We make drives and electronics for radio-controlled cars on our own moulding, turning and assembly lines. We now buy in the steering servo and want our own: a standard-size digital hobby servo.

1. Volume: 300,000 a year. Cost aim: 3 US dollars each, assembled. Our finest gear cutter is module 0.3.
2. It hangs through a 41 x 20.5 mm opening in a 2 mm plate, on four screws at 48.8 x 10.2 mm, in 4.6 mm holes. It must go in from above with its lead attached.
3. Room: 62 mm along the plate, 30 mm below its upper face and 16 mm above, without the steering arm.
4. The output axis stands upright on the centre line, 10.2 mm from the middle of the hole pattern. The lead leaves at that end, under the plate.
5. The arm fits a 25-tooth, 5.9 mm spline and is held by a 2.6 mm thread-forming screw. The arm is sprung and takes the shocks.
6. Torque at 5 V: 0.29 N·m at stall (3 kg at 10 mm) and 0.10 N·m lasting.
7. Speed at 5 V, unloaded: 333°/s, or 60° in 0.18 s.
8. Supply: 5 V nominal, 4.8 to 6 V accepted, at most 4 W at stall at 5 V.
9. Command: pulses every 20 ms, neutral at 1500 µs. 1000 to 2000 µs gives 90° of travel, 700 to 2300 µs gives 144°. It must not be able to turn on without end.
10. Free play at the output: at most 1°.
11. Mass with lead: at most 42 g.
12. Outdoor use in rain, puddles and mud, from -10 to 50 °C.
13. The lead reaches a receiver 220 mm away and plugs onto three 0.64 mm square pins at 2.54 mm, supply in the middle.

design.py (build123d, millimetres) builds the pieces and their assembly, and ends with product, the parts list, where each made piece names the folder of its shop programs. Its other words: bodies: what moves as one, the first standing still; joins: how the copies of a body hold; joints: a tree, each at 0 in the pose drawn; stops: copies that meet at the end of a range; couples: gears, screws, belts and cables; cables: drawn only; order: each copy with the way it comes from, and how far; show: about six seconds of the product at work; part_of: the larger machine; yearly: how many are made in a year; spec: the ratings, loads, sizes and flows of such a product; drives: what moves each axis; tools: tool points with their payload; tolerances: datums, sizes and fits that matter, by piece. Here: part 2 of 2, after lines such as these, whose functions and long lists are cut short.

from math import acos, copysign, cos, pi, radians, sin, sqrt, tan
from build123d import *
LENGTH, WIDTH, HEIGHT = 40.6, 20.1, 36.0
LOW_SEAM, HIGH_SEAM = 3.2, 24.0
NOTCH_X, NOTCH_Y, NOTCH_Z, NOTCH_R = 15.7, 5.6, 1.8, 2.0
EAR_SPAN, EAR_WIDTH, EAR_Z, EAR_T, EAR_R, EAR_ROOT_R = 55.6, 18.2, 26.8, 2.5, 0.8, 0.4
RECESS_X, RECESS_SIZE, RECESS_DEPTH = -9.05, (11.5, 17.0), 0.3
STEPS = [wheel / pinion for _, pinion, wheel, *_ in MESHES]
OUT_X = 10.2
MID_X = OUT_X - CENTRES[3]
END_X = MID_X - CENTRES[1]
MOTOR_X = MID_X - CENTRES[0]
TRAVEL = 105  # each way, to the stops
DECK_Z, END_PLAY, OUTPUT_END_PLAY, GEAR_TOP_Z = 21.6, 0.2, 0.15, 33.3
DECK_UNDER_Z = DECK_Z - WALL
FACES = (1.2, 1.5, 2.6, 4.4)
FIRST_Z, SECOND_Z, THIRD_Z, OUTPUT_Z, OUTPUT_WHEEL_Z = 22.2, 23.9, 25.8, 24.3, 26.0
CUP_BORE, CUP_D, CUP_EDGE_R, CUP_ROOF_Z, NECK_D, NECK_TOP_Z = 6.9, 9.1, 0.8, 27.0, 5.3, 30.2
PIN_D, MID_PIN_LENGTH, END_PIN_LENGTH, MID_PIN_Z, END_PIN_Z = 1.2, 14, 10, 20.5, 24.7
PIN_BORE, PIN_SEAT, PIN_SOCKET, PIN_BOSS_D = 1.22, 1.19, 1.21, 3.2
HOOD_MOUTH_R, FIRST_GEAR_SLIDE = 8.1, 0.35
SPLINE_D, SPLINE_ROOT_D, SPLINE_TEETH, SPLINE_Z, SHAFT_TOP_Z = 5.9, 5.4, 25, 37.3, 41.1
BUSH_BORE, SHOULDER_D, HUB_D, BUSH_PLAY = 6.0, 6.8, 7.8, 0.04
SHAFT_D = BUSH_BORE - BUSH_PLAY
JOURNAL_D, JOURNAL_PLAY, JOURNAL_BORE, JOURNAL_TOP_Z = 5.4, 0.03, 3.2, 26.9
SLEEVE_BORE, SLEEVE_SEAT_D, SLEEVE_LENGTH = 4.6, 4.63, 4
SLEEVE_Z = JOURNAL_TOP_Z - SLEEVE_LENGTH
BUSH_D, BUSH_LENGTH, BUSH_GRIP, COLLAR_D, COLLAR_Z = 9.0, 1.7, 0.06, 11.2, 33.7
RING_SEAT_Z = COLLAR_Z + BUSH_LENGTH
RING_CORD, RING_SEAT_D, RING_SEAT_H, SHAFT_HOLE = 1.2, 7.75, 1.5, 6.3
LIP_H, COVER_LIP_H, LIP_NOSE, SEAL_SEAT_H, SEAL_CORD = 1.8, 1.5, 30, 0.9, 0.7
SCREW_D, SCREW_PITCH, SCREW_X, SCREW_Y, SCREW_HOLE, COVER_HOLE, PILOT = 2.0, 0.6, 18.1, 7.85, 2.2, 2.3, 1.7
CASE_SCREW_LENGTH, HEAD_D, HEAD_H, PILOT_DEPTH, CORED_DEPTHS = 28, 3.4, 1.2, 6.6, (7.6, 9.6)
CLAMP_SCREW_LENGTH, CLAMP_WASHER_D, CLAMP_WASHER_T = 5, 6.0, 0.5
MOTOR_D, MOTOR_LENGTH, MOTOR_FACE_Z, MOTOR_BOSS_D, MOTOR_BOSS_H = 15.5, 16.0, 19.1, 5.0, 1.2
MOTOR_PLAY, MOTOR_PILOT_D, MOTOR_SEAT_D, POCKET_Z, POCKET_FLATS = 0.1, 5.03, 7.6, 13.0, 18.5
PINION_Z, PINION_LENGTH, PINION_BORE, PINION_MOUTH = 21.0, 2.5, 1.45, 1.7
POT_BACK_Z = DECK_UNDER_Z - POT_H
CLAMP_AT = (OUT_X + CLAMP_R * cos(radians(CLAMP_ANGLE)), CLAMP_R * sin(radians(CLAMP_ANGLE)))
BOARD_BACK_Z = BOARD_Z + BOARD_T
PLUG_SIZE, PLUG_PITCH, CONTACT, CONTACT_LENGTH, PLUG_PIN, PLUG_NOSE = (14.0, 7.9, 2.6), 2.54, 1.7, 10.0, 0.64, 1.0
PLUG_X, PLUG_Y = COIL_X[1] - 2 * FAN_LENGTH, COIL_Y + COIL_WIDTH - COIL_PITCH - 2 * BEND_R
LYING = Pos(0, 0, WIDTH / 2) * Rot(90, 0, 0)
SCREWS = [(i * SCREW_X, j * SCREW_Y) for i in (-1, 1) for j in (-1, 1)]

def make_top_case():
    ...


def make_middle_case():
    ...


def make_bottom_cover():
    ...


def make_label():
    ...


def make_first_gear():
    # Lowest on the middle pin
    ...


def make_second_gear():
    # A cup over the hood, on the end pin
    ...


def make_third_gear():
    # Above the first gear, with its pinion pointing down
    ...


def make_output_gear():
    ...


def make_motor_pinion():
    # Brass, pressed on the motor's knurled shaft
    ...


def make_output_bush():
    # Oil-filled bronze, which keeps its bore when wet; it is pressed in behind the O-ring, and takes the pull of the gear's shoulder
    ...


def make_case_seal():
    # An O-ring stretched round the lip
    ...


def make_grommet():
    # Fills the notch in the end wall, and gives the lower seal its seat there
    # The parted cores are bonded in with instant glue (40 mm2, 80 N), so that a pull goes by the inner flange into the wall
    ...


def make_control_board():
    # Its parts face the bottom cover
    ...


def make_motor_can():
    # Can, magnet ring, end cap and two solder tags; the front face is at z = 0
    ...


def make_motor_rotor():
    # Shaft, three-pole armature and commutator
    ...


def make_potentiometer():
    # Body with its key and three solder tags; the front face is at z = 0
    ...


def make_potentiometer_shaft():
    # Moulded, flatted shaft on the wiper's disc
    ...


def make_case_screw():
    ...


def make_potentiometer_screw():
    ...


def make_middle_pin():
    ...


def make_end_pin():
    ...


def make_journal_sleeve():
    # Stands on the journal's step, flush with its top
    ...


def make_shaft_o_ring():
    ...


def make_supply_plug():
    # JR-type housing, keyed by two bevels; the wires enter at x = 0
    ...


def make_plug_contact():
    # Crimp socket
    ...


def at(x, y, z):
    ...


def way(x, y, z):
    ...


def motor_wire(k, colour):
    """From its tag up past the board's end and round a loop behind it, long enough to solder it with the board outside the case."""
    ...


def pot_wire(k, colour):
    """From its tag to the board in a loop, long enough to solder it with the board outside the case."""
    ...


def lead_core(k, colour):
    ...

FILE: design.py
if __name__ == "__main__":
    case_screw, case_seal, contact = make_case_screw(), make_case_seal(), make_plug_contact()
    assembly = Compound(children=[
        LYING * make_middle_case(),  # Middle case-1
        LYING * make_top_case(),  # Top case-1
        LYING * make_bottom_cover(),  # Bottom cover-1
        LYING * Pos(RECESS_X, 0, HEIGHT - RECESS_DEPTH) * make_label(),  # Label-1
        LYING * Pos(OUT_X, 0, OUTPUT_Z) * make_output_gear(),  # Output gear-1
        LYING * Pos(MID_X, 0, THIRD_Z) * make_third_gear(),  # Third gear-1
        LYING * Pos(END_X, 0, SECOND_Z) * make_second_gear(),  # Second gear-1
        LYING * Pos(MID_X, 0, FIRST_Z) * make_first_gear(),  # First gear-1
        LYING * Pos(MOTOR_X, 0, PINION_Z) * make_motor_pinion(),  # Motor pinion-1
        LYING * Pos(MOTOR_X, 0, MOTOR_FACE_Z) * make_motor_can(),  # Motor can-1
        LYING * Pos(MOTOR_X, 0, MOTOR_FACE_Z) * make_motor_rotor(),  # Motor rotor-1
        LYING * Pos(MID_X, 0, MID_PIN_Z) * make_middle_pin(),  # Middle pin-1
        LYING * Pos(END_X, 0, END_PIN_Z) * make_end_pin(),  # End pin-1
        LYING * Pos(OUT_X, 0, SLEEVE_Z) * make_journal_sleeve(),  # Journal sleeve-1
        LYING * Pos(OUT_X, 0, COLLAR_Z) * make_output_bush(),  # Output bush-1
        LYING * Pos(OUT_X, 0, RING_SEAT_Z + RING_SEAT_H / 2) * make_shaft_o_ring(),  # Shaft O-ring-1
        LYING * Pos(OUT_X, 0, DECK_UNDER_Z) * make_potentiometer(),  # Potentiometer-1
        LYING * Pos(OUT_X, 0, DECK_UNDER_Z) * make_potentiometer_shaft(),  # Potentiometer shaft-1
        LYING * Pos(*CLAMP_AT, POT_BACK_Z) * Rot(180, 0, 0) * make_potentiometer_screw(),  # Potentiometer screw-1
        LYING * Pos(0, 0, BOARD_BACK_Z) * Rot(180, 0, 0) * make_control_board(),  # Control board-1
        LYING * make_grommet(),  # Grommet-1
        *[LYING * Pos(0, 0, seam + SEAL_SEAT_H / 2) * case_seal for seam in (HIGH_SEAM, LOW_SEAM)],  # Case seal
        *[LYING * Pos(x, y, NOTCH_Z) * Rot(180, 0, 0) * case_screw for x, y in SCREWS],  # Case screw
        Pos(PLUG_X, PLUG_Y, 0) * make_supply_plug(),  # Supply plug-1
        *[Pos(PLUG_X - PLUG_SIZE[0] + PLUG_NOSE, PLUG_Y + k * PLUG_PITCH, PLUG_SIZE[2] / 2) * contact for k in (1, 0, -1)],  # Plug contact
    ])

ABOVE, BELOW = way(0, 0, 1), way(0, 0, -1)
SEAT_POSITION, BORE_BAND = 0.06, 0.01
# The pin holes and the motor's pilot set backlash and centre distances, so their limits lie to the tight side
PIN_HOLE_LIMITS, MOTOR_PILOT_LIMITS = [-0.04, 0.025], [-0.06, 0.02]
# The end pin's seat lies in a thin post with a weld line, which a tighter fit would split
POST_SEAT_LIMITS = [-0.02, 0.04]
MOTOR = "brushed iron-core DC motor 15.5 x 16, 5 V 0.8 A stall, 15300 rpm, 1.6 mN m, knurled 1.5 shaft"
POT = "rotary potentiometer 12 mm, 5 kohm, 270 degrees, flatted 3 mm plastic shaft"
PLUG = "JR servo connector on the power lead, 5 V DC input and signal, 3 crimp sockets at 2.54 mm, 3 A"


def screw_thread(length):
    return [{"male": True, "d": SCREW_D, "pitch": -SCREW_PITCH, "from": [0, 0, 0], "to": [0, 0, -length]}]


def hinge(name, body, x):
    return {"name": name, "type": "hinge", "on": "case", "moves": body, "at": at(x, 0, OUTPUT_WHEEL_Z), "axis": ABOVE}


product = {
    "name": "Standard digital hobby servo 3 kg cm, waterproof",
    "yearly": 300000,
    "part_of": "radio-controlled car",
    "pieces": {
        "Top case": {"folder": "top_case", "material": "PA6-GF30", "finish": "#2a282d plastic"},
        "Middle case": {"folder": "middle_case", "material": "PA6-GF30", "finish": "#2a282d plastic"},
        "Bottom cover": {"folder": "bottom_cover", "material": "PA6-GF30", "finish": "#2a282d plastic"},
        "Label": {"folder": "label", "material": "PET", "finish": "#1c1c1f plastic"},
        "Output gear": {"folder": "output_gear", "material": "acetal (POM)", "finish": "#eceee0 plastic"},
        "Third gear": {"folder": "third_gear", "material": "acetal (POM)", "finish": "#eceee0 plastic"},
        "Second gear": {"folder": "second_gear", "material": "acetal (POM)", "finish": "#eceee0 plastic"},
        "First gear": {"folder": "first_gear", "material": "acetal (POM)", "finish": "#eceee0 plastic"},
        "Motor pinion": {"folder": "motor_pinion", "material": "brass C360", "finish": "brass"},
        "Output bush": {"folder": "output_bush", "material": "sintered bronze", "finish": "bronze"},
        "Grommet": {"folder": "grommet", "material": "rubber NBR", "finish": "black rubber"},
        "Control board": {"folder": "control_board", "material": "FR4", "finish": "green plastic"},
        "Motor can": {"bought": MOTOR, "material": "steel", "finish": "zinc steel", "grams": 8.5},
        "Motor rotor": {"bought": MOTOR, "material": "steel", "finish": "copper", "grams": 3.5},
        "Potentiometer": {"bought": POT, "material": "PBT-GF30", "finish": "dark green plastic", "grams": 1.2},
        "Potentiometer shaft": {"bought": POT, "material": "PBT-GF30", "finish": "black plastic", "grams": 0.3},
        "Middle pin": {"bought": f"hardened and ground shaft pin {PIN_D} x {MID_PIN_LENGTH}", "material": "bearing steel 100Cr6", "finish": "steel", "grams": 0.12},
        "End pin": {"bought": f"hardened and ground shaft pin {PIN_D} x {END_PIN_LENGTH}", "material": "bearing steel 100Cr6", "finish": "steel", "grams": 0.09},
        "Journal sleeve": {"bought": f"stainless steel sleeve {SLEEVE_BORE} x {JOURNAL_D} x {SLEEVE_LENGTH}, bore H8, outside ground to g6", "material": "steel", "finish": "steel", "grams": 0.2},
        "Shaft O-ring": {"bought": f"ORING {BUSH_BORE:g}x{RING_CORD:g}", "material": "rubber NBR"},
        "Case seal": {"bought": f"O-ring 30 x {SEAL_CORD}, silicone", "material": "silicone", "finish": "red rubber", "grams": 0.03},
        "Case screw": {"bought": "thread-forming screw for plastics PB 2 x 28, pan head, nickel plated", "material": "steel", "finish": "nickel", "grams": 0.6, "threads": screw_thread(CASE_SCREW_LENGTH)},
        "Potentiometer screw": {"bought": "thread-forming screw for plastics PWB 2 x 5, washer head 6, nickel plated", "material": "steel", "finish": "nickel", "grams": 0.25, "threads": screw_thread(CLAMP_SCREW_LENGTH)},
        "Supply plug": {"bought": PLUG, "material": "PA6", "finish": "black plastic", "grams": 0.25},
        "Plug contact": {"bought": PLUG, "material": "brass", "finish": "gold", "grams": 0.08},
    },
    "bodies": {
        "case": ["Middle case-1"],
        "output": ["Output gear-1", "Potentiometer shaft-1"],
        "third gear": ["Third gear-1"],
        "second gear": ["Second gear-1"],
        "first gear": ["First gear-1"],
        "rotor": ["Motor rotor-1", "Motor pinion-1"],
    },
    "joins": [
        ["Motor can-1", "Middle case-1", "glue"],
        ["Motor pinion-1", "Motor rotor-1", "press"],
        # The pins are only a push fit, which stands them up for assembly; blind sockets at both ends hold them
        ["Middle pin-1", "Middle case-1", "press"],
        ["End pin-1", "Middle case-1", "press"],
        ["Journal sleeve-1", "Middle case-1", "press"],
        ["Output bush-1", "Top case-1", "press"],
        ["Label-1", "Top case-1", "glue"],
    ],
    "joints": [
        {**hinge("output", "output", OUT_X), "range": [-TRAVEL, TRAVEL]},
        hinge("third gear", "third gear", MID_X),
        hinge("second gear", "second gear", END_X),
        hinge("first gear", "first gear", MID_X),
        hinge("motor", "rotor", MOTOR_X),
    ],
    "stops": [{"joint": "output", "at": end, "between": ["Output gear-1", "Top case-1"]} for end in (-TRAVEL, TRAVEL)],
    "couples": [
        {"follows": "third gear", "drive": "output", "ratio": -STEPS[3], "between": ["Third gear-1", "Output gear-1"]},
        {"follows": "second gear", "drive": "third gear", "ratio": -STEPS[2], "between": ["Second gear-1", "Third gear-1"]},
        {"follows": "first gear", "drive": "second gear", "ratio": -STEPS[1], "between": ["First gear-1", "Second gear-1"]},
        {"follows": "motor", "drive": "first gear", "ratio": -STEPS[0], "between": ["Motor pinion-1", "First gear-1"]},
    ],
    # 1.6 mN m x 275.5 x 0.66 (greased teeth, pins and seal) gives 0.29 N m at the motor's own 0.8 A stall, 0.27 at the controller's 0.75 A limit and, less the motor's own friction, 0.109 lasting at 0.40 A; 15300 rpm / 275.5 gives 333 degrees a second
    "drives": [{"joint": "output", "by": ["Motor can-1", "Motor rotor-1"], "rated": 0.1, "peak": 0.29, "speed": 333, "brake": False}],
    "tools": [{"on": "Output gear-1", "at": at(OUT_X, 0, SHAFT_TOP_Z - 1.5), "payload_kg": 3}],
    # Rails: +5V (5 V rated, 4.8 to 6 V, 0.76 A at stall) from the receiver by the red and brown cores to J1; +3V3 (10 mA) from the regulator U2.
    # Motor: H-bridge Q1 to Q4 (5 A), interlocked by Q5 and Q6, by the two wires from M1; its current returns through the shunt R12, which the ADC of U1 reads.
    # Potentiometer: +3V3, wiper and ground, by three wires from RV1 to the ADC of U1.
    # Command: pulses of 700 to 2300 us by the orange core to U1. There is no holding brake or stop button; R5 and R7 hold the bridge off while U1 starts.
    # U1 closes the loop, limits the motor to 0.75 A at any supply, cuts it back to 0.40 A (1.0 W) after 2 s at stall (5 K in the rotor),
    # and switches it off when the pulses cease; its program is not part of this design
    "cables": [
        *[lead_core(k, colour) for k, colour in enumerate(("orange", "red", "brown"))],
        *[motor_wire(k, colour) for k, colour in enumerate(("orange", "brown"))],
        *[pot_wire(k, colour) for k, colour in enumerate(("red", "yellow", "green"))],
    ],
    "order": [
        {"put": ["Middle case-1"]},
        {"put": ["Journal sleeve-1"], "from": ABOVE, "travel": 12},
        # Potentiometer and motor go in with their wires soldered on and the far ends free
        {"put": ["Potentiometer-1", "Potentiometer shaft-1"], "from": BELOW, "travel": 32},
        {"put": ["Potentiometer screw-1"], "from": BELOW, "travel": 22},
        {"group": "motor", "steps": [{"put": ["Motor can-1", "Motor rotor-1"]}, {"put": ["Motor pinion-1"], "from": ABOVE, "travel": 6}]},
        {"put": ["@motor"], "from": BELOW, "travel": 25},
        {"put": ["First gear-1"], "path": [way(FIRST_GEAR_SLIDE, 0, 0), way(0, 0, 10)]},
        {"put": ["Middle pin-1", "End pin-1"], "from": ABOVE, "travel": 12},
        {"put": ["Second gear-1"], "from": ABOVE, "travel": 14},
        {"put": ["Output gear-1"], "from": ABOVE, "travel": 14},
        {"put": ["Third gear-1"], "from": ABOVE, "travel": 18},
        {"put": ["Case seal-1"], "from": ABOVE, "travel": 20},
        {"group": "top", "steps": [{"put": ["Top case-1"]}, {"put": ["Shaft O-ring-1"], "from": BELOW, "travel": 15}, {"put": ["Output bush-1"], "from": BELOW, "travel": 15}]},
        {"put": ["@top"], "from": ABOVE, "travel": 20},
        # The board comes with the lead and its grommet. It is held 12 mm outside the case while the five free ends are soldered to it, and is lacquered and laid in
        {"put": ["Control board-1", "Grommet-1"], "from": BELOW, "travel": 8},
        {"group": "cover", "steps": [{"put": ["Bottom cover-1"]}, {"put": ["Case seal-2"], "from": ABOVE, "travel": 5}]},
        {"put": ["@cover"], "from": BELOW, "travel": 8},
        {"put": [f"Case screw-{k}" for k in (1, 4, 2, 3)], "from": BELOW, "travel": 32},
        {"put": ["Label-1"], "from": ABOVE, "travel": 8},
        {"put": ["Supply plug-1", "Plug contact-1", "Plug contact-2", "Plug contact-3"], "from": [0, 0, 1], "travel": 25},
    ],
    "show": [
        {"move": {"output": 45}, "seconds": 0.8},
        {"move": {"output": -45}, "seconds": 1.2},
        {"move": {"output": 72}, "seconds": 1.4},
        {"move": {"output": -72}, "seconds": 1.6},
        {"move": {"output": 0}, "seconds": 1.0},
    ],
    # The tools are cut steel-safe and corrected on conditioned shots, so that seats, bores and thrust faces hold these sizes
    "tolerances": {
        "Middle case": {
            "datums": [[LENGTH / 2 - 1, WIDTH / 2 - 1.5, HIGH_SEAM], [MID_X + PIN_SEAT / 2, 0, DECK_Z - 0.6]],
            "features": [
                {"at": [MID_X + PIN_SEAT / 2, 0, DECK_Z - 0.6], "size": PIN_HOLE_LIMITS},
                {"at": [MOTOR_X + MOTOR_PILOT_D / 2, 0, MOTOR_FACE_Z + 0.8], "position": SEAT_POSITION, "size": MOTOR_PILOT_LIMITS},
                {"at": [END_X + PIN_SEAT / 2, 0, CUP_ROOF_Z - 1], "position": SEAT_POSITION, "size": POST_SEAT_LIMITS},
                {"at": [OUT_X + SLEEVE_SEAT_D / 2, 0, JOURNAL_TOP_Z - 1], "position": SEAT_POSITION, "size": [-BORE_BAND, BORE_BAND]},
            ],
        },
        "Top case": {
            "datums": [[LENGTH / 2 - 1, WIDTH / 2 - 1.5, HIGH_SEAM], [MID_X + PIN_SOCKET / 2, 0, GEAR_TOP_Z + 0.8]],
            "features": [
                {"at": [MID_X + PIN_SOCKET / 2, 0, GEAR_TOP_Z + 0.3], "size": PIN_HOLE_LIMITS},
                {"at": [END_X + PIN_SOCKET / 2, 0, GEAR_TOP_Z + 1], "position": SEAT_POSITION, "size": PIN_HOLE_LIMITS},
                {"at": [OUT_X + (BUSH_D - BUSH_GRIP) / 2, 0, COLLAR_Z + 1], "position": SEAT_POSITION, "size": [-2 * BORE_BAND, 2 * BORE_BAND]},
            ],
        },
        **{
            name: {"features": [{"at": [PIN_BORE / 2, 0, z], "size": [-BORE_BAND, BORE_BAND]}]}
            for name, z in (("First gear", FACES[0]), ("Second gear", NECK_TOP_Z - SECOND_Z), ("Third gear", FACES[3]))
        },
        "Output gear": {
            "features": [
                {"at": [(JOURNAL_D + JOURNAL_PLAY) / 2, 0, 1.5], "size": [-BORE_BAND, BORE_BAND]},
                {"at": [SHAFT_D / 2, 0, COLLAR_Z + 1 - OUTPUT_Z], "size": [-BORE_BAND, BORE_BAND]},
            ],
        },
        "Motor pinion": {"features": [{"at": [PINION_BORE / 2, 0, PINION_LENGTH / 2], "size": "H9"}]},
        "Output bush": {"features": [{"at": [BUSH_BORE / 2, 0, BUSH_LENGTH / 2], "size": "H7"}]},
    },
    "spec": {
        "grams": 37,
        "volts": 5,
        "watts": 3.8,  # at stall
        "celsius": [-10, 50],
        "use": "vehicle, outdoor, wet",
        "size": [EAR_SPAN, None, WIDTH],
        "work": [{"drive": "motor", "by": "motor", "out": "output", "travel": 2 * TRAVEL, "newtons": 290, "rated": 1.6}],
        "loads": [{"joint": "output", "newton_metres": 0.29}],
    },
}
